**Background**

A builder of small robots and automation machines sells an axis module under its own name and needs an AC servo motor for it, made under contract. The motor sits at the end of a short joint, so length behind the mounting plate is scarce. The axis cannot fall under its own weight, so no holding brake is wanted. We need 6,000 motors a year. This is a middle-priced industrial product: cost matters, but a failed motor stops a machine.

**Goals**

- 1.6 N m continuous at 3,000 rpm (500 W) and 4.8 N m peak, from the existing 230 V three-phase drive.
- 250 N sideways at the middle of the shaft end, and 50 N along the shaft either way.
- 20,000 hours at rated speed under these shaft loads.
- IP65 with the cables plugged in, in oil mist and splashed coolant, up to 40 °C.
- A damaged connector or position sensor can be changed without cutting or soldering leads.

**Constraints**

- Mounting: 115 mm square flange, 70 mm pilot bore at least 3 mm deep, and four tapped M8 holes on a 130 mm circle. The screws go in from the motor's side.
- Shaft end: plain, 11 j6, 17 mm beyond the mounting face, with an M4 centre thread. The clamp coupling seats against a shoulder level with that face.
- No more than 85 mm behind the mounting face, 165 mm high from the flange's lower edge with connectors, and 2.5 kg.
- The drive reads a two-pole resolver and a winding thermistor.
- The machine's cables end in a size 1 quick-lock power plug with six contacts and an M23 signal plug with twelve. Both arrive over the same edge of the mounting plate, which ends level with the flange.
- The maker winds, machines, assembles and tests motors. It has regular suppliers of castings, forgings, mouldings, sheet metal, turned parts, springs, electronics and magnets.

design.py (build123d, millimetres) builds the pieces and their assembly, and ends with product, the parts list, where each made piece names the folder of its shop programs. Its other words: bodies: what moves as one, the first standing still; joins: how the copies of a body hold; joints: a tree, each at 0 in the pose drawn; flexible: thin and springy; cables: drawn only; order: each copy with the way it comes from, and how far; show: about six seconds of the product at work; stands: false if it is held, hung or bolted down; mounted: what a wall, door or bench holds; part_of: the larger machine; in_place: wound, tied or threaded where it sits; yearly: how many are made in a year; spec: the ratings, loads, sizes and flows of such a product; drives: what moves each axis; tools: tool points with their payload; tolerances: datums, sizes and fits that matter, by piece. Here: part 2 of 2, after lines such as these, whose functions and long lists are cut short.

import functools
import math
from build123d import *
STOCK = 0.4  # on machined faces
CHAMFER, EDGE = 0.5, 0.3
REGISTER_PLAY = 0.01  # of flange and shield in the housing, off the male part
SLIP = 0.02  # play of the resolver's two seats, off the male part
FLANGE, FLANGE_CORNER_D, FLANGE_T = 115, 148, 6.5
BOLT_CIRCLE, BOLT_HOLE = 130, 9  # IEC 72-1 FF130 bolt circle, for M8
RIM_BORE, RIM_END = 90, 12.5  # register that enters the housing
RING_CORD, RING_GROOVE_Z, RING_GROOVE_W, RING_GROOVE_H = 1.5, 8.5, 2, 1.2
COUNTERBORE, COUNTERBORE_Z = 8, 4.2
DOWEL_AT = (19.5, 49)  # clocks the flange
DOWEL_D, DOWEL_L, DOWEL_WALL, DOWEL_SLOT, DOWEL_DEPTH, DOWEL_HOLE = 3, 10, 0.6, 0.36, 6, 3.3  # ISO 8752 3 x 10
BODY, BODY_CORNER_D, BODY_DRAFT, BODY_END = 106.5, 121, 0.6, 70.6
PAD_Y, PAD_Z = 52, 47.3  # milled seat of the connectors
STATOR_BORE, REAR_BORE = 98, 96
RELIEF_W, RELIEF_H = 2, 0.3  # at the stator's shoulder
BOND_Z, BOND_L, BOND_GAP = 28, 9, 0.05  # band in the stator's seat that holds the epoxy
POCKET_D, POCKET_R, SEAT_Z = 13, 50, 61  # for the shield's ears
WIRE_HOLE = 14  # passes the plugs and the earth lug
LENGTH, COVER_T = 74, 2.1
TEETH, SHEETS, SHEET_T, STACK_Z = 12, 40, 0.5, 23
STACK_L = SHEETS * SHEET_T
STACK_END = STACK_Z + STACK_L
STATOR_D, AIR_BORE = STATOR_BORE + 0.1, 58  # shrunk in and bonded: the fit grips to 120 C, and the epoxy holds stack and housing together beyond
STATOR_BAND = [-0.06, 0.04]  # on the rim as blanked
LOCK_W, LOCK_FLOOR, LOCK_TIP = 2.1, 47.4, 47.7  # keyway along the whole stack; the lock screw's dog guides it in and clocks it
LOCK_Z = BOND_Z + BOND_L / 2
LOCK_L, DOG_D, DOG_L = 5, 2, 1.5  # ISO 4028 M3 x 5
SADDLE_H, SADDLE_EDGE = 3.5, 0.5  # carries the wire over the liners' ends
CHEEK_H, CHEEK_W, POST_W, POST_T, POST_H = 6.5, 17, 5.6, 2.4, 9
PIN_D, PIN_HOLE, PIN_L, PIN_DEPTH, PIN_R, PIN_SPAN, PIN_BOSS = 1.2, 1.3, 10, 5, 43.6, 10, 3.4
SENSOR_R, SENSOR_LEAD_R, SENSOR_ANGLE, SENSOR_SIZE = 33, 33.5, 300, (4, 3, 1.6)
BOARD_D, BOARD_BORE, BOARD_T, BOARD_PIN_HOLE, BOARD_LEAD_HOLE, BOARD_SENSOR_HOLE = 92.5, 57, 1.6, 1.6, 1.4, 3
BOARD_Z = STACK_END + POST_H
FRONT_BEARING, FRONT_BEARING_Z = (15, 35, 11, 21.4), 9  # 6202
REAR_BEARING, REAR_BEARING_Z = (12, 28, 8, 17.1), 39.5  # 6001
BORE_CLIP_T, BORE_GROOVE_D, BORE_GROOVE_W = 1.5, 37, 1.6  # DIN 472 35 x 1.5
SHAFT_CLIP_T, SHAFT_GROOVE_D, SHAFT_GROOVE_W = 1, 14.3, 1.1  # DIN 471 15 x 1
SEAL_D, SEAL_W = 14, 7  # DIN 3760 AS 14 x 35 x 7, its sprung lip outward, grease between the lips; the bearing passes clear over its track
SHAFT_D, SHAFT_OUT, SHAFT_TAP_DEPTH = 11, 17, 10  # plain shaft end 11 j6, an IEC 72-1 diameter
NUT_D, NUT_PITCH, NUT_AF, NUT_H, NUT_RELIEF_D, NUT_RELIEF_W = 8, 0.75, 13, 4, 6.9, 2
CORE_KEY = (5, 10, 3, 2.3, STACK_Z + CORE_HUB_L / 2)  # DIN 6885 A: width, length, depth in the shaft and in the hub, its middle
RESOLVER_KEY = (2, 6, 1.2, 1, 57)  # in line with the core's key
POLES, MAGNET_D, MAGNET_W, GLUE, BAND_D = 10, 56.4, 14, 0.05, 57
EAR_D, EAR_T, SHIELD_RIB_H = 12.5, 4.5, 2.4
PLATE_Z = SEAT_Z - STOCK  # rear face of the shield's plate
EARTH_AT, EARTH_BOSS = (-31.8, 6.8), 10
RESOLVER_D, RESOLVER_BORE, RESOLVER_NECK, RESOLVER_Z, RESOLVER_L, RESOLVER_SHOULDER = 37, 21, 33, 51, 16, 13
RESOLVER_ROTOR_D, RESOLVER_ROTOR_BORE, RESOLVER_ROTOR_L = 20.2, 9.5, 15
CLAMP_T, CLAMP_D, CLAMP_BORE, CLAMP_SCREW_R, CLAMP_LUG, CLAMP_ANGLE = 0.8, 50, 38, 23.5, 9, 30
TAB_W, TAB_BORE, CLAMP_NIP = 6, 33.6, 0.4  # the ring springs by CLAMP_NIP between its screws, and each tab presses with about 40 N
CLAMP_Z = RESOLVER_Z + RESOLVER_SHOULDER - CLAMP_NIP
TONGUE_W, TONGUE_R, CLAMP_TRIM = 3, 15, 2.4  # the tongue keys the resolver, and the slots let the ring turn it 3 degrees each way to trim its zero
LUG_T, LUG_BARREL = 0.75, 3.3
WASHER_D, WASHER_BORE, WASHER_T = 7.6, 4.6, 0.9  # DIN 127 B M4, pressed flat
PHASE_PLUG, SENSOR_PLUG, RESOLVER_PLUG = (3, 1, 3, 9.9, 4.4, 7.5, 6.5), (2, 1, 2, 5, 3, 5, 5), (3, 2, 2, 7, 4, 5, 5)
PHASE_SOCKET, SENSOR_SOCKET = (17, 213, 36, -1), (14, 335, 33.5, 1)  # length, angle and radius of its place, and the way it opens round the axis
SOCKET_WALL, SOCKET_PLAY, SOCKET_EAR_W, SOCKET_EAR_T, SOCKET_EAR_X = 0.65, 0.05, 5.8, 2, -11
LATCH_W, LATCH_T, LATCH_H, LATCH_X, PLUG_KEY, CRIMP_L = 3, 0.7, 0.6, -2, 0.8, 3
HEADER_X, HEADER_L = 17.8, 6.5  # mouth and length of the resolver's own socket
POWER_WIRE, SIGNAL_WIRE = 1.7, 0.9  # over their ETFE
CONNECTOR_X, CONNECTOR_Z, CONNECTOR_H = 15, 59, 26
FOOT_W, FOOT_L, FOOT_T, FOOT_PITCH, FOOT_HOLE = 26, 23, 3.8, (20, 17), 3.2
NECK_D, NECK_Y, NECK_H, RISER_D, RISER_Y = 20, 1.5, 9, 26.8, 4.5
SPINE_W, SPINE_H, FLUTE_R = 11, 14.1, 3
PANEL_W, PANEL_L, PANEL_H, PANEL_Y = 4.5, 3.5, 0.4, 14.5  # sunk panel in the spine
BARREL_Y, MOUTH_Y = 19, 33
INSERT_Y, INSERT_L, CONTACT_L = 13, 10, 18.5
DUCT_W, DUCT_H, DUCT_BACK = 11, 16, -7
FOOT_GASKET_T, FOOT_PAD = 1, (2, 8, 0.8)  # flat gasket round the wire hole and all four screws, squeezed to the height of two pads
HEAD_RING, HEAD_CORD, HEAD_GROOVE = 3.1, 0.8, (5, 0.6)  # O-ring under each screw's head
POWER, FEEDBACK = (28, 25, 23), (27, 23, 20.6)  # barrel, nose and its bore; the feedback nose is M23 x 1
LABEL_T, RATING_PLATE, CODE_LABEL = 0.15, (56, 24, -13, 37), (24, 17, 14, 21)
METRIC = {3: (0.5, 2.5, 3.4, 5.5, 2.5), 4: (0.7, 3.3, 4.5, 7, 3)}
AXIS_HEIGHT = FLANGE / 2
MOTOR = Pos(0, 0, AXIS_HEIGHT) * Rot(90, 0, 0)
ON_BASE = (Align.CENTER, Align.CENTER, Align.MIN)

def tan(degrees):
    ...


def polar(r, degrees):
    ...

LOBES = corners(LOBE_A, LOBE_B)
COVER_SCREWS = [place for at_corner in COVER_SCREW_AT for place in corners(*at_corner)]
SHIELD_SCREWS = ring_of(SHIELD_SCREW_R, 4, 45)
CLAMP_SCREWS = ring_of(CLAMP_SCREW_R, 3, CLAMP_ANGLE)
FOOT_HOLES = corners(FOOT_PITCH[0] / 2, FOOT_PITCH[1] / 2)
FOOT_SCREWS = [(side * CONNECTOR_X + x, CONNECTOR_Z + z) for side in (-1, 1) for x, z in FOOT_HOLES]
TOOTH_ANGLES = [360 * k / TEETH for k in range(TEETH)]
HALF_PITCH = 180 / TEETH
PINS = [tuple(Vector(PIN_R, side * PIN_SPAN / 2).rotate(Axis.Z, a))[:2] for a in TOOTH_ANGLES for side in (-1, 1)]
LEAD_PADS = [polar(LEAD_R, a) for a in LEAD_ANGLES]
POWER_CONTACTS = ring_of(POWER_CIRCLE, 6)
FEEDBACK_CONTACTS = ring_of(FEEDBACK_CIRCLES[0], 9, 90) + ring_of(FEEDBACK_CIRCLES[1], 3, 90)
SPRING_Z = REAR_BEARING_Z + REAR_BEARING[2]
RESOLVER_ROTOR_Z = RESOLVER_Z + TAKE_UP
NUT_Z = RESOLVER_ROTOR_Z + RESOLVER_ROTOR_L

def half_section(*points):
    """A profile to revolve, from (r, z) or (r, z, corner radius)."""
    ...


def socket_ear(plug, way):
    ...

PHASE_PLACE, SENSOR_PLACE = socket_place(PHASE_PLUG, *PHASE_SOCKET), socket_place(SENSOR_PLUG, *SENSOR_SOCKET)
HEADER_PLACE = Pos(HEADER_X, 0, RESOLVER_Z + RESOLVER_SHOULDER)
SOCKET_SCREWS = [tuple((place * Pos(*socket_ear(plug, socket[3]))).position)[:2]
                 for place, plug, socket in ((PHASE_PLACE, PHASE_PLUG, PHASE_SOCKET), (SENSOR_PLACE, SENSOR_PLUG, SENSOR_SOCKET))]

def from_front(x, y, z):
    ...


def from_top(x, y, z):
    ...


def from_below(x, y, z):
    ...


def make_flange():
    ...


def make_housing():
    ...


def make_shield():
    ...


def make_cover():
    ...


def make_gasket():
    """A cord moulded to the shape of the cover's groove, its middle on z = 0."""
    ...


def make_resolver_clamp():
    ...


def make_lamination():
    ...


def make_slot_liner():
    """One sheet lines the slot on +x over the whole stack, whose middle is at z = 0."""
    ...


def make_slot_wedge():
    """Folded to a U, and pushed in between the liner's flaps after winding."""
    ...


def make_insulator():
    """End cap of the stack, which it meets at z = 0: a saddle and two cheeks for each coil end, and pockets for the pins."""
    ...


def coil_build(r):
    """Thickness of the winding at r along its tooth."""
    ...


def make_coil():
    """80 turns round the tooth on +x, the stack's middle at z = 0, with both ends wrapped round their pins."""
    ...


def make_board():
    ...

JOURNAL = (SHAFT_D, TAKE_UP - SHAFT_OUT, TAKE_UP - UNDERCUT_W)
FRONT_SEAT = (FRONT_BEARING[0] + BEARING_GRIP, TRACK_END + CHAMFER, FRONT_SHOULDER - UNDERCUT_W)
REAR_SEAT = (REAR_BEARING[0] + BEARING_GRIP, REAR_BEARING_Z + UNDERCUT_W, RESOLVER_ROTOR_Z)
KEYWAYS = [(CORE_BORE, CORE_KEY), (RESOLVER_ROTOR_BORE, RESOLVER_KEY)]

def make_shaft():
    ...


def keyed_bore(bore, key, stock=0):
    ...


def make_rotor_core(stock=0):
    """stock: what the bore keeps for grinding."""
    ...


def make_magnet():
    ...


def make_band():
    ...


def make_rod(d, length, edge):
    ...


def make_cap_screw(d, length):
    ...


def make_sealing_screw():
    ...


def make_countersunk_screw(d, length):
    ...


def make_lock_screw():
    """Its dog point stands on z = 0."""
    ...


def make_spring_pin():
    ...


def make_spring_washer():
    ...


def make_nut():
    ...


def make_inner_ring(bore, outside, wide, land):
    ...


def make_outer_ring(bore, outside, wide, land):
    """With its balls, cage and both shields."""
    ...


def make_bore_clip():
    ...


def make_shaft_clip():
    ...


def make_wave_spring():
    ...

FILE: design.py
def make_shaft_seal():
    """Its back and second lip at z = 0; the open side with the sprung lip faces +z."""
    r, room = SEAL_D / 2, (FRONT_BEARING[1] - SEAL_D) / 2
    case = [(0.96, 0), (1, 0.1), (1, 0.9), (0.96, 1), (0.82, 1), (0.8, 0.95), (0.8, 0.28)]
    lip = [(0.36, 0.28), (0.28, 0.42), (0.3, 0.56), (0.41, 0.62), (0.41, 0.7), (0.3, 0.76), (0.36, 0.8), (0.36, 0.88), (0.3, 0.95), (0.23, 0.95), (0, 0.72)]
    second = [(0.19, 0.31), (0, 0.22), (0, 0.17), (0.22, 0.12), (0.22, 0)]
    with BuildPart() as seal:
        revolve(half_section(*[(r + a * room, b * SEAL_W) for a, b in case], *[(r + a * SEAL_W, b * SEAL_W) for a, b in lip + second]), Axis.Z)
    return seal.part


def make_o_ring(bore, cord=RING_CORD):
    with BuildPart() as ring:
        Torus((bore + cord) / 2, cord / 2)
    return ring.part


def make_key(wide, long):
    with BuildPart() as key:
        with BuildSketch():
            SlotOverall(long, wide)
        extrude(amount=wide)
        chamfer(key.edges().group_by(Axis.Z)[0] + key.edges().group_by(Axis.Z)[-1], 0.06 * wide)
    return key.part


def plug_middle(plug):
    """Height of a plug's middle over its socket's underside."""
    return plug[4] / 2 + SOCKET_PLAY + SOCKET_WALL


def plug_poles(plug):
    """y and z of each pole, column by column."""
    columns, rows, pitch = plug[:3]
    return [((i - (columns - 1) / 2) * pitch, plug_middle(plug) + (k - (rows - 1) / 2) * pitch) for i in range(columns) for k in range(rows)]


def plug_section(plug, play=0):
    """One corner is cut off, so that it enters one way only."""
    wide, high = plug[3] + 2 * play, plug[4] + 2 * play
    with BuildSketch() as section:
        with Locations((0, plug_middle(plug))):
            Rectangle(wide, high)
        chamfer(section.vertices().sort_by_distance((wide, 0, 0))[0], PLUG_KEY)
    return Plane.YZ * section.sketch


def crimp_rooms(plug, wire, x):
    with BuildPart() as rooms:
        with BuildSketch(Plane.YZ.offset(x)):
            with Locations(*plug_poles(plug)):
                Circle(wire / 2 + 0.1)
        extrude(amount=CRIMP_L)
    return rooms.part


def make_plug(plug, wire):
    """In its socket's frame, with its contacts; the latch hooks over the socket's ramp."""
    inside, out = plug[5:]
    top = 2 * plug_middle(plug)
    arm, back = top + LATCH_H + 0.1, top - SOCKET_WALL - CHAMFER
    with BuildPart() as body:
        extrude(Pos(-inside, 0, 0) * plug_section(plug), amount=inside + out, dir=(1, 0, 0))
        chamfer(body.faces().sort_by(Axis.X)[0].edges(), EDGE)
        with BuildSketch(Plane.XZ):
            Polygon((out - 1, back), (out, back), (out, arm + LATCH_T), (LATCH_X - 1.5, arm + LATCH_T), (LATCH_X - 1.5, arm), (LATCH_X - 0.5, top + 0.1),
                    (LATCH_X - SOCKET_PLAY, top + 0.1), (LATCH_X - SOCKET_PLAY, arm), (out - 1, arm), align=None)
        extrude(amount=LATCH_W / 2, both=True)
        add(crimp_rooms(plug, wire, out - CRIMP_L), mode=Mode.SUBTRACT)
    return body.part


def socket_room(plug):
    with BuildPart() as room:
        extrude(plug_section(plug, SOCKET_PLAY), amount=plug[5], dir=(-1, 0, 0))
    return room.part


def socket_body(plug, long):
    top = 2 * plug_middle(plug)
    with BuildPart() as body:
        Box(long, plug[3] + top - plug[4], top, align=(Align.MAX, Align.CENTER, Align.MIN))
        with BuildSketch(Plane.XZ):
            Polygon((LATCH_X, top), (0, top), (LATCH_X + 0.4, top + LATCH_H), (LATCH_X, top + LATCH_H), align=None)
        extrude(amount=LATCH_W / 2, both=True)
    return body.part


def make_socket(plug, wire, long, way):
    """With its contacts, and an ear for one screw."""
    x, y = socket_ear(plug, way)
    with BuildPart() as socket:
        add(socket_body(plug, long))
        with BuildSketch():
            with Locations((x, y)):
                Circle(SOCKET_EAR_W / 2)
            with Locations((x, y / 2)):
                Rectangle(SOCKET_EAR_W, abs(y))
            with Locations((x, y)):
                Circle(FOOT_HOLE / 2, mode=Mode.SUBTRACT)
        extrude(amount=SOCKET_EAR_T)
        add(socket_room(plug), mode=Mode.SUBTRACT)
        add(crimp_rooms(plug, wire, -long), mode=Mode.SUBTRACT)
    return socket.part


def make_resolver_stator():
    """With a notch for the clamp's tongue, and the socket of its six leads."""
    bore, case, neck = RESOLVER_BORE / 2, (RESOLVER_D - SLIP) / 2, RESOLVER_NECK / 2
    with BuildPart() as stator:
        revolve(half_section(
            (bore, 0), (case - CHAMFER, 0), (case, CHAMFER), (case, RESOLVER_SHOULDER), (neck, RESOLVER_SHOULDER), (neck, RESOLVER_L, 0.3),
            (bore + 1.5, RESOLVER_L, 1), (bore + 1.5, RESOLVER_SHOULDER), (bore, RESOLVER_SHOULDER)), Axis.Z)
        with Locations((0, TONGUE_R - EDGE, RESOLVER_SHOULDER)):
            Box(TONGUE_W + 0.1, TAB_W, RESOLVER_L, align=(Align.CENTER, Align.MIN, Align.MIN), mode=Mode.SUBTRACT)
        with Locations((HEADER_X, 0, RESOLVER_SHOULDER)):
            add(socket_body(RESOLVER_PLUG, HEADER_L))
            add(socket_room(RESOLVER_PLUG), mode=Mode.SUBTRACT)
    return stator.part


def make_resolver_rotor():
    """Sleeve, wound stack and rotary transformer."""
    bore, sleeve, r = RESOLVER_ROTOR_BORE / 2, NUT_AF / 2, RESOLVER_ROTOR_D / 2
    with BuildPart() as rotor:
        revolve(half_section(
            (bore, 0), (r, 0), (r, 4), (r - 2, 4), (r - 2, 6), (r, 6), (r, 12), (r - 1, 12), (r - 1, 14, 1), (sleeve, 14), (sleeve, RESOLVER_ROTOR_L), (bore, RESOLVER_ROTOR_L)), Axis.Z)
        extrude(keyed_bore(RESOLVER_ROTOR_BORE, RESOLVER_KEY), amount=RESOLVER_ROTOR_L, mode=Mode.SUBTRACT)
    return rotor.part


def make_thermal_sensor():
    with BuildPart() as sensor:
        Box(*SENSOR_SIZE, align=ON_BASE)
        fillet(sensor.edges().filter_by(Axis.Z), 0.8)
    return sensor.part


def make_earth_lug():
    with BuildPart() as lug:
        with BuildSketch():
            Circle(4)
            with Locations((3.4, 0)):
                Rectangle(6.8, 0.85 * LUG_BARREL)
            Circle(4.3 / 2, mode=Mode.SUBTRACT)
        extrude(amount=LUG_T)
        with BuildSketch(Plane.YZ.offset(6.2)):
            with Locations((0, LUG_BARREL / 2)):
                Circle(LUG_BARREL / 2)
                Circle(LUG_BARREL / 2 - LUG_T, mode=Mode.SUBTRACT)
        extrude(amount=4.8)
    return lug.part


def foot_outline():
    with BuildSketch() as outline:
        RectangleRounded(FOOT_W, FOOT_L, 3)
        with Locations(*FOOT_HOLES):
            Circle(FOOT_HOLE / 2, mode=Mode.SUBTRACT)
    return outline.sketch


def foot_pads(play=0):
    with BuildSketch() as pads:
        with GridLocations(FOOT_W - FOOT_PAD[0], 0, 2, 1):
            Rectangle(FOOT_PAD[0] + 2 * play, FOOT_PAD[1] + 2 * play)
    return pads.sketch


def make_foot_gasket():
    with BuildPart() as gasket:
        with BuildSketch():
            add(foot_outline())
            add(foot_pads(EDGE), mode=Mode.SUBTRACT)
            Circle(WIRE_HOLE / 2 + EDGE, mode=Mode.SUBTRACT)
        extrude(amount=FOOT_GASKET_T)
    return gasket.part


def make_connector_shell(barrel, nose, bore):
    r, top = barrel / 2, CONNECTOR_H + SPINE_H
    on_axis = Location((0, 0, CONNECTOR_H), (-90, 0, 0))
    with BuildPart(mode=Mode.PRIVATE) as mouth:
        revolve(half_section(
            (0, RISER_Y), (r, RISER_Y), (r, BARREL_Y - 0.6), (r - 0.6, BARREL_Y), (nose / 2 - 0.4, BARREL_Y), (nose / 2 - 0.4, BARREL_Y + 1),
            (nose / 2 + 0.7, BARREL_Y + 1, 0.4), (nose / 2 + 0.7, BARREL_Y + 3, 0.4), (nose / 2 - 0.4, BARREL_Y + 3), (nose / 2 - 0.4, BARREL_Y + 4),
            (nose / 2, BARREL_Y + 4.4), (nose / 2, MOUTH_Y - 4.5), (nose / 2 - 0.2, MOUTH_Y - 4.3), (nose / 2 - 0.2, MOUTH_Y - 0.3), (nose / 2 - 0.5, MOUTH_Y), (0, MOUTH_Y)), Axis.Z)
    with BuildPart() as shell:
        with BuildSketch(Plane.XZ.offset(-RISER_Y)):  # the riser, crowned like the barrel
            with Locations((0, CONNECTOR_H)):
                Circle(r)
            with Locations((0, NECK_H)):
                Rectangle(barrel, CONNECTOR_H - NECK_H, align=(Align.CENTER, Align.MIN))
                Rectangle(SPINE_W, top - NECK_H, align=(Align.CENTER, Align.MIN))
        extrude(amount=r, both=True)
        with Locations((0, RISER_Y, 0)):
            Cylinder(RISER_D / 2, 2 * top, align=ON_BASE, mode=Mode.INTERSECT)
        with Locations(on_axis):
            add(mouth.part)
        with Locations((0, RISER_Y, CONNECTOR_H)):  # the flat spine
            Box(SPINE_W, BARREL_Y - RISER_Y, SPINE_H, align=(Align.CENTER, Align.MIN, Align.MIN))
        with Locations((0, 0, top)):
            Box(barrel, 2 * MOUTH_Y, barrel, align=ON_BASE, mode=Mode.SUBTRACT)
        with Locations((0, PANEL_Y, top - PANEL_H)):
            Box(PANEL_W, PANEL_L, PANEL_H, align=ON_BASE, mode=Mode.SUBTRACT)
        with Locations((0, NECK_Y, FOOT_T)):
            Cylinder(NECK_D / 2, NECK_H - FOOT_T, align=ON_BASE)
        with BuildSketch():  # flutes for the driver, over the front screws
            with Locations(*[(x + math.copysign(FLUTE_R, x), y) for x, y in FOOT_HOLES if y > 0]):
                SlotCenterToCenter(2 * FLUTE_R, 2 * FLUTE_R)
        extrude(amount=top, mode=Mode.SUBTRACT)
        extrude(Plane.XY.offset(FOOT_PAD[2]) * foot_outline(), amount=FOOT_T - FOOT_PAD[2])
        extrude(foot_pads(), amount=FOOT_PAD[2])
        Cylinder(WIRE_HOLE / 2 - 0.2, CONNECTOR_H, align=ON_BASE, mode=Mode.SUBTRACT)
        with BuildSketch(Plane.XZ.offset(-DUCT_BACK)):
            with Locations((0, CONNECTOR_H)):
                RectangleRounded(DUCT_W, DUCT_H, 2)
        extrude(amount=DUCT_BACK - INSERT_Y, mode=Mode.SUBTRACT)
        with Locations(on_axis), Locations((0, 0, INSERT_Y)):
            Cylinder(bore / 2, MOUTH_Y, align=ON_BASE, mode=Mode.SUBTRACT)
    return shell.part


def make_connector_insert(bore, contacts, barrel_d):
    """Along z; its collar lines the mouth, and the rib in it keys the plug."""
    long = MOUTH_Y - INSERT_Y
    with BuildPart() as insert:
        revolve(half_section((0, 0), (bore / 2, 0), (bore / 2, long), (bore / 2 - 1.2, long), (bore / 2 - 1.2, INSERT_L), (0, INSERT_L)), Axis.Z)
        with Locations((0, 1.6 - bore / 2, 0)):
            Box(2, 2, long - 1, align=ON_BASE)
        with Locations(*[(x, -z) for x, z in contacts]):
            Hole(barrel_d / 2)
    return insert.part


def make_contact(pin_d, barrel_d):
    with BuildPart() as contact:
        revolve(half_section((0, 0), (barrel_d / 2, 0), (barrel_d / 2, INSERT_L), (pin_d / 2, INSERT_L), (pin_d / 2, CONTACT_L, 0.4 * pin_d), (0, CONTACT_L)), Axis.Z)
    return contact.part


def make_label(long, high):
    with BuildPart() as label:
        with BuildSketch():
            RectangleRounded(long, high, 1)
        extrude(amount=LABEL_T)
    return label.part


# ---------------------------------------------------------------- places


def at(x=0, y=0, z=0):
    return MOTOR * Pos(x, y, z)


def world(x, y, z):
    return [round(v, 2) for v in (x, -z, AXIS_HEIGHT + y)]


def connector(side):
    return Pos(side * CONNECTOR_X, -CONNECTOR_Z, AXIS_HEIGHT + PAD_Y)


def in_mouth(side, x=0, z=0):
    return connector(side) * Location((x, INSERT_Y, CONNECTOR_H + z), (-90, 0, 0))


def in_keyway(bore, key):
    return at(bore / 2 - key[2], 0, key[4]) * Rot(0, 90, 0)


def on_left_flat(y, z):
    return at((BODY_END + STOCK - z) * tan(BODY_DRAFT) - BODY / 2, y, z) * Rot(0, -90 - BODY_DRAFT, 0)


SENSOR_Z = STACK_END + SADDLE_H + coil_build(SENSOR_R)

if __name__ == "__main__":
    lamination, insulator, coil, magnet = make_lamination(), make_insulator(), make_coil(), make_magnet()
    liner, wedge, pin = make_slot_liner(), make_slot_wedge(), make_rod(PIN_D, PIN_L, 0.2)
    foot_gasket, foot_screw, head_ring = make_foot_gasket(), make_sealing_screw(), make_o_ring(HEAD_RING, HEAD_CORD)
    flange_screw, shield_screw, screw_m3, cover_screw = make_cap_screw(4, 10), make_cap_screw(4, 12), make_cap_screw(3, 8), make_countersunk_screw(3, 10)
    power_contact, feedback_contact = make_contact(2, 3), make_contact(1, 1.8)
    assembly = Compound(children=[
        at() * make_housing(),  # Housing-1
        at() * make_flange(),  # Flange-1
        at() * make_shield(),  # Rear shield-1
        at() * make_cover(),  # Rear cover-1
        at(z=BODY_END + RING_GROOVE_H / 2) * make_gasket(),  # Cover gasket-1
        *[at(z=STACK_Z + k * SHEET_T) * lamination for k in range(SHEETS)],  # Lamination
        MOTOR * from_below(0, -LOCK_TIP, LOCK_Z) * make_lock_screw(),  # Lock screw-1
        *[at(z=STACK_Z + STACK_L / 2) * Rot(0, 0, a + HALF_PITCH) * liner for a in TOOTH_ANGLES],  # Slot liner
        *[at(z=STACK_Z + STACK_L / 2) * Rot(0, 0, a + HALF_PITCH) * wedge for a in TOOTH_ANGLES],  # Slot wedge
        MOTOR * from_front(0, 0, STACK_Z) * insulator,  # Insulator-1
        at(z=STACK_END) * insulator,  # Insulator-2
        *[at(z=STACK_Z + STACK_L / 2) * Rot(0, 0, a) * coil for a in TOOTH_ANGLES],  # Coil
        *[at(x, y, STACK_END + CHEEK_H - PIN_DEPTH) * pin for x, y in PINS],  # Terminal pin
        at(z=BOARD_Z) * make_board(),  # Connection board-1
        at(*polar(SENSOR_R, SENSOR_ANGLE), SENSOR_Z) * Rot(0, 0, SENSOR_ANGLE) * Rot(0, -HALF_PITCH, 0) * make_thermal_sensor(),  # Thermal sensor-1
        at() * make_shaft(),  # Shaft-1
        at(z=STACK_Z) * make_rotor_core(),  # Rotor core-1
        in_keyway(*KEYWAYS[0]) * make_key(*CORE_KEY[:2]),  # Key-1
        in_keyway(*KEYWAYS[1]) * make_key(*RESOLVER_KEY[:2]),  # Resolver key-1
        *[at(z=STACK_Z) * Rot(0, 0, 360 * k / POLES) * magnet for k in range(POLES)],  # Magnet
        at(z=STACK_Z) * make_band(),  # Rotor band-1
        at(z=FRONT_BEARING_Z) * make_inner_ring(*FRONT_BEARING),  # Front bearing inner ring-1
        at(z=FRONT_BEARING_Z) * make_outer_ring(*FRONT_BEARING),  # Front bearing outer ring-1
        at(z=REAR_BEARING_Z) * make_inner_ring(*REAR_BEARING),  # Rear bearing inner ring-1
        at(z=REAR_BEARING_Z) * make_outer_ring(*REAR_BEARING),  # Rear bearing outer ring-1
        at(z=FRONT_BEARING_Z - BORE_CLIP_T) * make_bore_clip(),  # Bore circlip-1
        at(z=FRONT_BEARING_Z - SHAFT_CLIP_T) * make_shaft_clip(),  # Shaft circlip-1
        at(z=SPRING_Z) * make_wave_spring(),  # Wave spring-1
        MOTOR * from_front(0, 0, FRONT_BEARING_Z - BORE_CLIP_T) * make_shaft_seal(),  # Shaft seal-1
        at(z=RING_GROOVE_Z + RING_GROOVE_W / 2) * make_o_ring(STATOR_BORE - RING_GROOVE_H - RING_CORD),  # Flange O-ring-1
        at(*DOWEL_AT, FLANGE_T + DOWEL_DEPTH - DOWEL_L) * make_spring_pin(),  # Dowel-1
        *[MOTOR * from_front(x, y, COUNTERBORE_Z) * flange_screw for x, y in LOBES],  # Flange screw
        *[at(x, y, SEAT_Z + EAR_T) * shield_screw for x, y in SHIELD_SCREWS],  # Shield screw
        at(z=RESOLVER_Z) * make_resolver_stator(),  # Resolver stator-1
        at(z=RESOLVER_ROTOR_Z) * make_resolver_rotor(),  # Resolver rotor-1
        at(z=NUT_Z) * make_nut(),  # Resolver nut-1
        at(z=CLAMP_Z) * make_resolver_clamp(),  # Resolver clamp-1
        *[at(x, y, CLAMP_Z + CLAMP_T) * screw_m3 for x, y in CLAMP_SCREWS],  # Clamp screw
        at(*EARTH_AT, CLAMP_Z) * Rot(0, 0, 90) * make_earth_lug(),  # Earth lug-1
        at(*EARTH_AT, CLAMP_Z + LUG_T) * make_spring_washer(),  # Earth washer-1
        at(*EARTH_AT, CLAMP_Z + LUG_T + WASHER_T) * make_cap_screw(4, 8),  # Earth screw-1
        MOTOR * PHASE_PLACE * make_socket(PHASE_PLUG, POWER_WIRE, PHASE_SOCKET[0], PHASE_SOCKET[3]),  # Phase socket-1
        MOTOR * PHASE_PLACE * make_plug(PHASE_PLUG, POWER_WIRE),  # Phase plug-1
        MOTOR * SENSOR_PLACE * make_socket(SENSOR_PLUG, SIGNAL_WIRE, SENSOR_SOCKET[0], SENSOR_SOCKET[3]),  # Sensor socket-1
        MOTOR * SENSOR_PLACE * make_plug(SENSOR_PLUG, SIGNAL_WIRE),  # Sensor plug-1
        MOTOR * HEADER_PLACE * make_plug(RESOLVER_PLUG, SIGNAL_WIRE),  # Resolver plug-1
        *[at(x, y, CLAMP_Z + SOCKET_EAR_T) * screw_m3 for x, y in SOCKET_SCREWS],  # Socket screw
        connector(-1) * make_connector_shell(*POWER),  # Power connector-1
        in_mouth(-1) * make_connector_insert(POWER[2], POWER_CONTACTS, 3),  # Power insert-1
        *[in_mouth(-1, x, z) * power_contact for x, z in POWER_CONTACTS],  # Power contact
        connector(1) * make_connector_shell(*FEEDBACK),  # Feedback connector-1
        in_mouth(1) * make_connector_insert(FEEDBACK[2], FEEDBACK_CONTACTS, 1.8),  # Feedback insert-1
        *[in_mouth(1, x, z) * feedback_contact for x, z in FEEDBACK_CONTACTS],  # Feedback contact
        *[connector(side) * foot_gasket for side in (-1, 1)],  # Connector gasket
        *[MOTOR * from_top(x, PAD_Y + FOOT_T, z) * foot_screw for x, z in FOOT_SCREWS],  # Connector screw
        *[MOTOR * from_top(x, PAD_Y + FOOT_T + HEAD_GROOVE[1] / 2, z) * head_ring for x, z in FOOT_SCREWS],  # Screw seal
        *[at(x, y, LENGTH) * cover_screw for x, y in COVER_SCREWS],  # Cover screw
        on_left_flat(*RATING_PLATE[2:]) * make_label(*RATING_PLATE[:2]),  # Rating plate-1
        on_left_flat(*CODE_LABEL[2:]) * make_label(*CODE_LABEL[:2]),  # Code label-1
    ])


def copies(name, count):
    return [f"{name}-{k + 1}" for k in range(count)]


def put(names, way=None, travel=None):
    step = {"put": [names] if isinstance(names, str) else names}
    return {**step, "from": way, "travel": travel} if way else step


def lead(d, colour, *path):
    """A wire along straight runs in the motor frame, bent at 3.4 diameters."""
    points, through = [Vector(world(*p)) for p in path], []
    ways = [(b - a).normalized() for a, b in zip(points, points[1:])]
    stops = [(points[0], ways[0])]
    for corner, a, b in zip(points[1:], ways, ways[1:]):
        reach = 3.4 * d * tan(a.get_angle(b) / 2)
        stops += [(corner - a * reach, a), (corner + b * reach, b)]
    for point, way in [*stops, (points[-1], ways[-1])]:
        through.append(["frame", [round(v, 3) for v in point], [round(v, 4) for v in way]])
    return {"d": d, "finish": f"{colour} plastic", "through": through}


def from_contact(side, contact, drop_z):
    """From a contact's barrel back through the elbow, and down through the housing's wall at drop_z."""
    x, y = side * CONNECTOR_X + contact[0], PAD_Y + CONNECTOR_H + contact[1]
    return (x, y, CONNECTOR_Z - INSERT_Y), (x, y, drop_z)


def pole_run(place, plug, pole, x, out):
    """A point that lies out from a pole's crimp, which ends at x in its socket's frame, and the crimp itself."""
    return [tuple((place * Pos(along, *plug_poles(plug)[pole])).position) for along in (x + out, x - math.copysign(CRIMP_L, out))]


def phase_lead(colour, contact, drop_z, turn_y, pole):
    """From the power connector, over the earth lead and round its screw, to the phase plug."""
    start, elbow = from_contact(-1, POWER_CONTACTS[contact], drop_z)
    corner, end = pole_run(PHASE_PLACE, PHASE_PLUG, pole, PHASE_PLUG[6], 6)
    x, high = elbow[0], end[2] + 1.5 - 0.6 * pole
    return lead(POWER_WIRE, colour, start, elbow, (x, turn_y, drop_z), (x - 6, turn_y - 4.5, high), (corner[0], 15 + pole, high), corner, end)


def earth_lead(contact, drop_z):
    start, elbow = from_contact(-1, POWER_CONTACTS[contact], drop_z)
    x, y, z = *EARTH_AT, CLAMP_Z + LUG_BARREL / 2
    return lead(POWER_WIRE, "green", start, elbow, (elbow[0], 29, drop_z), (elbow[0] - 7, 25.5, z - 0.7), (x, y + 16, z), (x, y + 9, z))


def stator_lead(colour, pad, pole):
    """From the board through the shield's hatch to the phase socket."""
    corner, end = pole_run(PHASE_PLACE, PHASE_PLUG, pole, -PHASE_SOCKET[0], -4 - 2 * pole)
    return lead(POWER_WIRE, colour, (*pad, BOARD_Z + BOARD_T), (*pad, end[2]), corner, end)


def resolver_lead(colour, contact, drop_z, turn_y, pole):
    start, elbow = from_contact(1, FEEDBACK_CONTACTS[contact], drop_z)
    lane = 2 - pole // 2
    corner, end = pole_run(HEADER_PLACE, RESOLVER_PLUG, pole, RESOLVER_PLUG[6], 5 + 1.5 * lane)
    x, z = elbow[0], end[2]
    return lead(SIGNAL_WIRE, colour, start, elbow, (x, turn_y, drop_z), (x + 3, turn_y - 3, z), (corner[0], 22 + lane, z), corner, end)


def sensor_lead(contact, drop_z, turn_y, pole):
    """From the feedback connector, under the resolver's leads, to the sensor plug."""
    start, elbow = from_contact(1, FEEDBACK_CONTACTS[contact], drop_z)
    corner, end = pole_run(SENSOR_PLACE, SENSOR_PLUG, pole, SENSOR_PLUG[6], 8)
    x, low = elbow[0], CLAMP_Z + 0.4
    return lead(SIGNAL_WIRE, "white", start, elbow, (x, turn_y, drop_z), (x + 2, turn_y - 2, low), (corner[0], turn_y - 10, low), corner, end)


def probe_lead(side, pole):
    """From the thermal sensor through board and hatch to the sensor socket."""
    x, y = polar(SENSOR_LEAD_R, SENSOR_ANGLE)
    corner, end = pole_run(SENSOR_PLACE, SENSOR_PLUG, pole, -SENSOR_SOCKET[0], pole - 4)
    return lead(SIGNAL_WIRE, "white", (x, y + 0.55 * side, SENSOR_Z + SENSOR_SIZE[2] + 0.1), (x, y + 0.55 * side, end[2]), corner, end)


def plug_in(name, place, plug):
    """A plug comes down in front of its socket and is pushed home."""
    x, y, _ = (plug[5] + 0.5) * Plane(place).x_dir
    return {"put": [name], "path": [[round(x, 2), 0, round(y, 2)], [0, -15, 0]]}


def fit(d, z, size):
    """The band of a round face about the motor's axis."""
    return {"at": [round(d / 2, 4), 0, z], "size": size}


FRONT, REAR, UP, DOWN, LEFT = [0, 1, 0], [0, -1, 0], [0, 0, 1], [0, 0, -1], [-1, 0, 0]
LAMINATIONS, COILS, MAGNETS, TERMINALS = copies("Lamination", SHEETS), copies("Coil", TEETH), copies("Magnet", POLES), copies("Terminal pin", 2 * TEETH)
LINERS, WEDGES = copies("Slot liner", TEETH), copies("Slot wedge", TEETH)
BONDED = range(round((BOND_Z - STACK_Z) / SHEET_T), round((BOND_Z + BOND_L - STACK_Z) / SHEET_T))
SHRUNK = [*range(BONDED.start - 1), *range(BONDED.stop + 1, SHEETS - round(RELIEF_W / SHEET_T))]
POWER_PARTS = ["Power connector-1", "Power insert-1", *copies("Power contact", len(POWER_CONTACTS))]
FEEDBACK_PARTS = ["Feedback connector-1", "Feedback insert-1", *copies("Feedback contact", len(FEEDBACK_CONTACTS))]
POWER_NAME = "angled power receptacle size 1, quick lock, 6 contacts, 630 V 28 A, IP67"
FEEDBACK_NAME = "angled signal receptacle M23, 12 contacts, 160 V 7 A, IP67"
RESOLVER_NAME = "frameless resolver size 15, 2 poles, 7 V 10 kHz, with keyway and 6-pole socket"
SEALING_SCREW_NAME = "self-sealing socket cap screw M3 x 8, FKM ring under the head"

product = {
    "name": "AC servo motor, 115 mm flange",
    "yearly": 6000,
    "pieces": {
        "Housing": {"folder": "housing", "material": "aluminium A380", "finish": "black paint"},
        "Flange": {"folder": "flange", "material": "aluminium A380", "finish": "black paint", "inside": "aluminium"},
        "Rear shield": {"folder": "rear_shield", "material": "aluminium A380", "finish": "aluminium"},
        "Rear cover": {"folder": "rear_cover", "material": "aluminium A380", "finish": "black paint"},
        "Cover gasket": {"folder": "cover_gasket", "material": "rubber FKM", "finish": "black rubber"},
        "Lamination": {"folder": "lamination", "material": "electrical steel M400-50A", "finish": "steel"},
        "Insulator": {"folder": "insulator", "material": "PPS-GF40", "finish": "#e6dcc0 plastic"},  # bears class F and the soldering of its pins
        "Connection board": {"folder": "connection_board", "material": "FR4", "finish": "green plastic"},
        "Shaft": {"folder": "shaft", "material": "steel C45", "finish": "bright steel"},
        "Rotor core": {"folder": "rotor_core", "material": "sintered steel", "finish": "steel"},
        "Resolver clamp": {"folder": "resolver_clamp", "material": "stainless spring steel 301", "finish": "bright steel", "flexible": True},
        "Coil": {"bought": "enamelled copper winding wire 0.56, class F, 80 turns", "material": "copper", "finish": "copper", "grams": 14.5},
        "Slot liner": {"bought": "aramid slot paper 0.25, class H, creased", "material": "aramid paper", "finish": "#efe8d2 plastic", "grams": 0.35, "flexible": True},
        "Slot wedge": {"bought": "aramid slot closure 0.25, class H, folded", "material": "aramid paper", "finish": "#efe8d2 plastic", "grams": 0.16, "flexible": True},
        "Terminal pin": {"bought": "tinned brass terminal pin 1.2 x 10", "material": "brass", "finish": "tin", "grams": 0.1},
        "Thermal sensor": {"bought": "NTC thermistor 220k, insulated winding probe", "material": "epoxy", "finish": "blue plastic", "grams": 0.1},
        "Magnet": {"bought": "neodymium arc magnet N42SH, 56.4 x 50.5 x 20, nickel plated", "material": "neodymium", "finish": "nickel", "grams": 6.3},
        "Rotor band": {"bought": "aramid roving tape in epoxy", "material": "aramid", "finish": "#d9c36a plastic", "grams": 1.5},
        "Key": {"bought": "parallel key DIN6885 A 5 x 5 x 10, steel C45", "material": "steel C45", "finish": "bright steel", "grams": 1.75},
        "Resolver key": {"bought": "parallel key DIN6885 A 2 x 2 x 6, steel C45", "material": "steel C45", "finish": "bright steel", "grams": 0.17},
        "Front bearing inner ring": {"bought": "BEARING 6202", "grams": 13},
        "Front bearing outer ring": {"bought": "BEARING 6202", "grams": 32},
        "Rear bearing inner ring": {"bought": "BEARING 6001", "grams": 6},
        "Rear bearing outer ring": {"bought": "BEARING 6001", "grams": 16},
        "Bore circlip": {"bought": "bore circlip DIN 472 35 x 1.5, groove 37 x 1.6", "material": "spring steel", "finish": "blackened spring steel", "grams": 3.3},
        "Shaft circlip": {"bought": "shaft circlip DIN 471 15 x 1, groove 14.3 x 1.1", "material": "spring steel", "finish": "blackened spring steel", "grams": 0.7},
        "Wave spring": {"bought": "wave spring washer for bearing 6001, 27.8 x 23 x 0.4, free 3.6, 67 N at 2", "material": "spring steel", "finish": "bright steel", "grams": 0.6, "flexible": True},
        "Shaft seal": {"bought": "rotary shaft seal 14 x 35 x 7, type AS, FKM, stainless spring", "material": "rubber FKM", "finish": "black rubber", "grams": 10},
        "Flange O-ring": {"bought": "ORING 95x1.5", "material": "rubber FKM", "finish": "black rubber"},
        "Connector gasket": {"bought": "flat gasket for the receptacle's foot, 26 x 23 x 1, FKM", "material": "rubber FKM", "finish": "black rubber", "grams": 0.7},
        "Dowel": {"bought": "slotted spring pin ISO 8752 3 x 10, heavy duty, 6.32 kN", "material": "spring steel", "finish": "oiled spring steel", "grams": 0.33, "flexible": True},
        "Lock screw": {"bought": "dog point set screw ISO 4028 M3 x 5, 45H", "material": "steel", "finish": "blackened steel", "grams": 0.19,
                       "threads": [{"male": True, "d": 3, "pitch": METRIC[3][0], "from": [0, 0, DOG_L], "to": [0, 0, LOCK_L]}]},
        "Flange screw": {"bought": "ISO4762 M4x10"},
        "Shield screw": {"bought": "ISO4762 M4x12"},
        "Clamp screw": {"bought": "ISO4762 M3x8"},
        "Socket screw": {"bought": "ISO4762 M3x8"},
        "Connector screw": {"bought": SEALING_SCREW_NAME, "material": "steel", "finish": "blackened steel", "grams": 0.85,
                            "threads": [{"male": True, "d": 3, "pitch": METRIC[3][0], "from": [0, 0, 0], "to": [0, 0, -8]}]},
        "Screw seal": {"bought": SEALING_SCREW_NAME, "material": "rubber FKM", "finish": "black rubber", "grams": 0.01},
        "Earth screw": {"bought": "ISO4762 M4x8"},
        "Earth washer": {"bought": "spring lock washer M4, DIN 127 B, 4.1 x 7.6 x 0.9", "material": "zinc steel", "finish": "zinc steel", "grams": 0.19},
        "Cover screw": {"bought": "ISO10642 M3x10"},
        "Resolver nut": {"bought": "ISO4035 M8x0.75"},
        "Resolver stator": {"bought": RESOLVER_NAME, "material": "steel", "finish": "bright steel", "grams": 48},
        "Resolver rotor": {"bought": RESOLVER_NAME, "material": "steel", "finish": "steel", "grams": 20},
        "Earth lug": {"bought": "crimp ring terminal M4, bare, 0.5-1.5 mm2", "material": "copper, tinned", "finish": "tin", "grams": 0.56},
        "Phase socket": {"bought": "latching wire-to-wire socket with screw ear, 3 poles, pitch 3, 600 V 8.5 A, 125 C", "material": "PA6 V0", "finish": "white plastic", "grams": 1.3},
        "Phase plug": {"bought": "latching crimp plug, 3 poles, pitch 3, 600 V 8.5 A, 125 C", "material": "PA6 V0", "finish": "white plastic", "grams": 0.9},
        "Sensor socket": {"bought": "latching wire-to-wire socket with screw ear, 2 poles, pitch 2, 2 A, 125 C", "material": "PA6 V0", "finish": "white plastic", "grams": 0.45},
        "Sensor plug": {"bought": "latching crimp plug, 2 poles, pitch 2, 2 A, 125 C", "material": "PA6 V0", "finish": "white plastic", "grams": 0.25},
        "Resolver plug": {"bought": "latching crimp plug, 6 poles, pitch 2, 2 A, 125 C", "material": "PA6 V0", "finish": "white plastic", "grams": 0.5},
        "Power connector": {"bought": POWER_NAME, "material": "zinc", "finish": "black paint", "grams": 78},
        "Power insert": {"bought": POWER_NAME, "material": "PA6-GF30 V0", "finish": "#d9481c plastic", "grams": 6},
        "Power contact": {"bought": POWER_NAME, "material": "brass", "finish": "gold", "grams": 0.7},
        "Feedback connector": {"bought": FEEDBACK_NAME, "material": "zinc", "finish": "black paint", "grams": 74},
        "Feedback insert": {"bought": FEEDBACK_NAME, "material": "PA6-GF30 V0", "finish": "#26281c plastic", "grams": 5},
        "Feedback contact": {"bought": FEEDBACK_NAME, "material": "brass", "finish": "gold", "grams": 0.25},
        "Rating plate": {"bought": "self-adhesive polyester label 56 x 24", "material": "PET", "finish": "light grey plastic", "grams": 0.3},
        "Code label": {"bought": "self-adhesive polyester label 24 x 17", "material": "PET", "finish": "white plastic", "grams": 0.1},
    },
    "bodies": {
        "frame": ["Housing-1"],
        "rotor": ["Shaft-1", "Rotor core-1", "Key-1", *MAGNETS, "Rotor band-1", "Front bearing inner ring-1", "Rear bearing inner ring-1",
                  "Shaft circlip-1", "Resolver key-1", "Resolver rotor-1", "Resolver nut-1"],
    },

    "joins": [
        *[[a, b, "glue"] for a, b in zip(LAMINATIONS, LAMINATIONS[1:])],  # bonding varnish, baked under pressure
        *[[LAMINATIONS[k], "Housing-1", "press"] for k in SHRUNK],  # shrunk in on the lands before and behind the band
        *[[LAMINATIONS[k], "Housing-1", "glue"] for k in BONDED],  # heat-curing epoxy for 180 C, which also fills the keyway and shuts the lock screw's hole
        ["Insulator-1", LAMINATIONS[0], "glue"], ["Insulator-2", LAMINATIONS[-1], "glue"],  # impregnating varnish, which also fills the coils and is not drawn
        *[[liner, coil, "glue"] for liner, coil in zip(LINERS, COILS)], *[[wedge, liner, "glue"] for wedge, liner in zip(WEDGES, LINERS)],  # the same varnish
        *[[coil, "Insulator-2", "tie"] for coil in COILS],  # each is wound over both insulators
        *[[pin, "Insulator-2", "glue"] for pin in TERMINALS],  # set in epoxy before winding: a press fit would split the boss
        *[[pin, COILS[k // 2], "solder"] for k, pin in enumerate(TERMINALS)],
        *[[pin, "Connection board-1", "solder"] for pin in TERMINALS],
        ["Thermal sensor-1", COILS[TOOTH_ANGLES.index(SENSOR_ANGLE)], "glue"],
        ["Rotor core-1", "Shaft-1", "press"],
        *[[magnet, "Rotor core-1", "glue"] for magnet in MAGNETS],
        *[[magnet, "Rotor band-1", "glue"] for magnet in MAGNETS],
        ["Front bearing inner ring-1", "Shaft-1", "press"], ["Rear bearing inner ring-1", "Shaft-1", "press"],
        ["Bore circlip-1", "Flange-1", "snap"], ["Shaft circlip-1", "Shaft-1", "snap"],
        ["Shaft seal-1", "Flange-1", "press"], ["Dowel-1", "Housing-1", "press"],
        ["Phase plug-1", "Phase socket-1", "snap"], ["Sensor plug-1", "Sensor socket-1", "snap"], ["Resolver plug-1", "Resolver stator-1", "snap"],
        ["Rating plate-1", "Housing-1", "glue"], ["Code label-1", "Housing-1", "glue"],
    ],
    "joints": [{"name": "shaft", "type": "hinge", "on": "frame", "moves": "rotor", "at": world(0, 0, FRONT_BEARING_Z + FRONT_BEARING[2] / 2), "axis": FRONT}],
    # 0.75 N m an ampere when warm: 2.15 A rated, 6.5 A peak; 3000 rpm. It has no brake: an axis that can fall takes a longer motor with one
    "drives": [{"joint": "shaft", "by": ["Coil-1", "Magnet-1"], "rated": 1.6, "peak": 4.8, "speed": 18000, "brake": False}],
    "tools": [{"on": "Shaft-1", "at": world(0, 0, -SHAFT_OUT / 2), "payload_kg": 25}],
    # Rails, all from the drive in its cabinet, which also holds the fuses, the stop circuit and safe torque-off:
    #   three phases, 230 V, 2.15 A rated, 6.5 A peak: power contacts 3, 5, 2 > leads of 0.75 mm2 > phase plug and socket > board pads W, V, U > four coils a phase > star point
    #   protective earth: power contact 6 > lug on the shield, which bears bare on the housing; contacts 1 and 4 (brake) stay empty
    #   resolver excitation, 7 V, 10 kHz, 50 mA: feedback contacts 1, 10; sine: 2, 11; cosine: 9, 12 > resolver plug
    #   NTC, 5 V, 1 mA: feedback contacts 5, 6 > sensor plug and socket
    # The leads are ETFE wires. Each connector is wired on the bench, and its plugs and lug pass through the housing's wire hole;
    # the stator's leads are soldered before it is varnished, and their sockets pass through the shield's hatch
    "cables": [
        phase_lead("blue", 2, CONNECTOR_Z + 3.5, 41, 2), phase_lead("red", 4, CONNECTOR_Z + 0.5, 36, 1), phase_lead("black", 1, CONNECTOR_Z + 3.5, 33, 0),
        earth_lead(5, CONNECTOR_Z + 0.5),
        *[stator_lead(colour, pad, pole) for pole, (colour, pad) in enumerate(zip(("black", "red", "blue"), LEAD_PADS))],
        resolver_lead("red", 0, CONNECTOR_Z + 5.5, 38, 3), resolver_lead("white", 9, CONNECTOR_Z + 2.5, 36, 2),
        resolver_lead("yellow", 1, CONNECTOR_Z + 4, 35, 5), resolver_lead("blue", 10, CONNECTOR_Z + 0.5, 33, 4),
        resolver_lead("black", 8, CONNECTOR_Z + 4, 39, 1), resolver_lead("orange", 11, CONNECTOR_Z + 0.5, 38, 0),
        sensor_lead(4, CONNECTOR_Z - 2.5, 28, 1), sensor_lead(5, CONNECTOR_Z - 2.5, 30, 0), probe_lead(1, 1), probe_lead(-1, 0),
    ],
    "order": [
        {"group": "stator", "steps": [
            put(LAMINATIONS[0]), *[put(sheet, REAR, 10) for sheet in LAMINATIONS[1:]], put(LINERS, REAR, 30),
            put("Insulator-1", FRONT, 20), put("Insulator-2", REAR, 20), put(TERMINALS, REAR, 15),
            {"put": COILS, "in_place": "wound"}, put(WEDGES, FRONT, 40), put("Thermal sensor-1", REAR, 15), put("Connection board-1", REAR, 15)]},
        {"group": "rotor", "steps": [
            put("Shaft-1"), put("Key-1", [1, 0, 0], 15), put("Rotor core-1", REAR, 55), put(MAGNETS, FRONT, 45), {"put": ["Rotor band-1"], "in_place": "wound"},
            put(["Rear bearing inner ring-1", "Rear bearing outer ring-1"], REAR, 40), put("Resolver key-1", [1, 0, 0], 30)]},
        {"group": "front end", "steps": [
            put("Flange-1"), put(["Front bearing inner ring-1", "Front bearing outer ring-1"], FRONT, 30), put("Bore circlip-1", FRONT, 20),
            put("@rotor", REAR, 45), put("Shaft circlip-1", FRONT, 30), put("Shaft seal-1", FRONT, 30), put("Flange O-ring-1", REAR, 70)]},
        {"group": "cover", "steps": [put("Rear cover-1"), put("Cover gasket-1", FRONT, 10)]},
        put("Housing-1"), put("Dowel-1", FRONT, 15), put("Lock screw-1", DOWN, 10), put("@stator", FRONT, 55),
        put("Rear shield-1", REAR, 40), put(copies("Shield screw", 4), REAR, 25), put("Wave spring-1", FRONT, 55),
        put("@front end", FRONT, 75), put(copies("Flange screw", 4), FRONT, 25),
        put(["Resolver stator-1", "Resolver rotor-1"], REAR, 25), put("Resolver nut-1", REAR, 10),
        # Keys, ribs and tongue set the resolver to the poles; with direct current through the winding the clamp ring is turned to the last minutes, then screwed down
        put("Resolver clamp-1", REAR, 15), put(copies("Clamp screw", 3), REAR, 20),
        put(["Phase socket-1", "Sensor socket-1"], REAR, 15), put(copies("Socket screw", 2), REAR, 20),
        put(copies("Connector gasket", 2), UP, 10), put(POWER_PARTS, UP, 15), put(FEEDBACK_PARTS, UP, 45),
        put([*copies("Connector screw", 8), *copies("Screw seal", 8)], UP, 50),
        put("Earth lug-1", REAR, 15), put("Earth washer-1", REAR, 15), put("Earth screw-1", REAR, 20),
        plug_in("Phase plug-1", PHASE_PLACE, PHASE_PLUG), plug_in("Sensor plug-1", SENSOR_PLACE, SENSOR_PLUG), plug_in("Resolver plug-1", HEADER_PLACE, RESOLVER_PLUG),
        put("@cover", REAR, 15), put(copies("Cover screw", len(COVER_SCREWS)), REAR, 15),
        put(["Rating plate-1", "Code label-1"], LEFT, 15),
    ],
    "show": [
        {"move": {"shaft": 90}, "seconds": 0.7}, {"move": {"shaft": 180}, "seconds": 0.7}, {"move": {"shaft": -180}, "seconds": 1.2},
        {"move": {"shaft": 1440}, "seconds": 2.6, "steady": True}, {"move": {"shaft": 1800}, "seconds": 1},
    ],
    # The registers keep the two bearings in line, the stack's rim is tight in its seat, and the bearings' seats are k5
    "tolerances": {
        "Housing": {"features": [fit(STATOR_BORE, STACK_Z, "H7"), fit(STATOR_BORE, STACK_END - RELIEF_W - 1, "H7"), fit(REAR_BORE, PLATE_Z, "H7")]},
        "Flange": {"features": [fit(STATOR_BORE - REGISTER_PLAY, z, "js6") for z in (FLANGE_T + 1, RIM_END - 1)]},
        "Rear shield": {"features": [fit(REAR_BORE - REGISTER_PLAY, PLATE_Z - 1, "js6")]},
        "Lamination": {"features": [fit(STATOR_D, SHEET_T / 2, STATOR_BAND)]},
        "Shaft": {"features": [fit(d, (start + end) / 2, "js5") for d, start, end in (FRONT_SEAT, REAR_SEAT)]},
    },
    "stands": False,
    "mounted": ["Flange-1"],
    "part_of": "robot axis",
    "spec": {
        "size": [FLANGE, LENGTH + SHAFT_OUT, 150],
        "grams": 2200,
        "mates": [["Flange-1", f"PCD {BOLT_CIRCLE}"]],
        "volts": 230, "watts": 500, "ip": 65,
        "loads": [{"on": "Shaft-1", "newtons": 250, "way": [0, 0, -1], "at": world(0, 0, -SHAFT_OUT / 2)},
                  {"on": "Shaft-1", "newtons": 50, "way": REAR, "at": world(0, 0, JOURNAL[1])},
                  {"joint": "shaft", "newton_metres": 4.8}],
    },
}
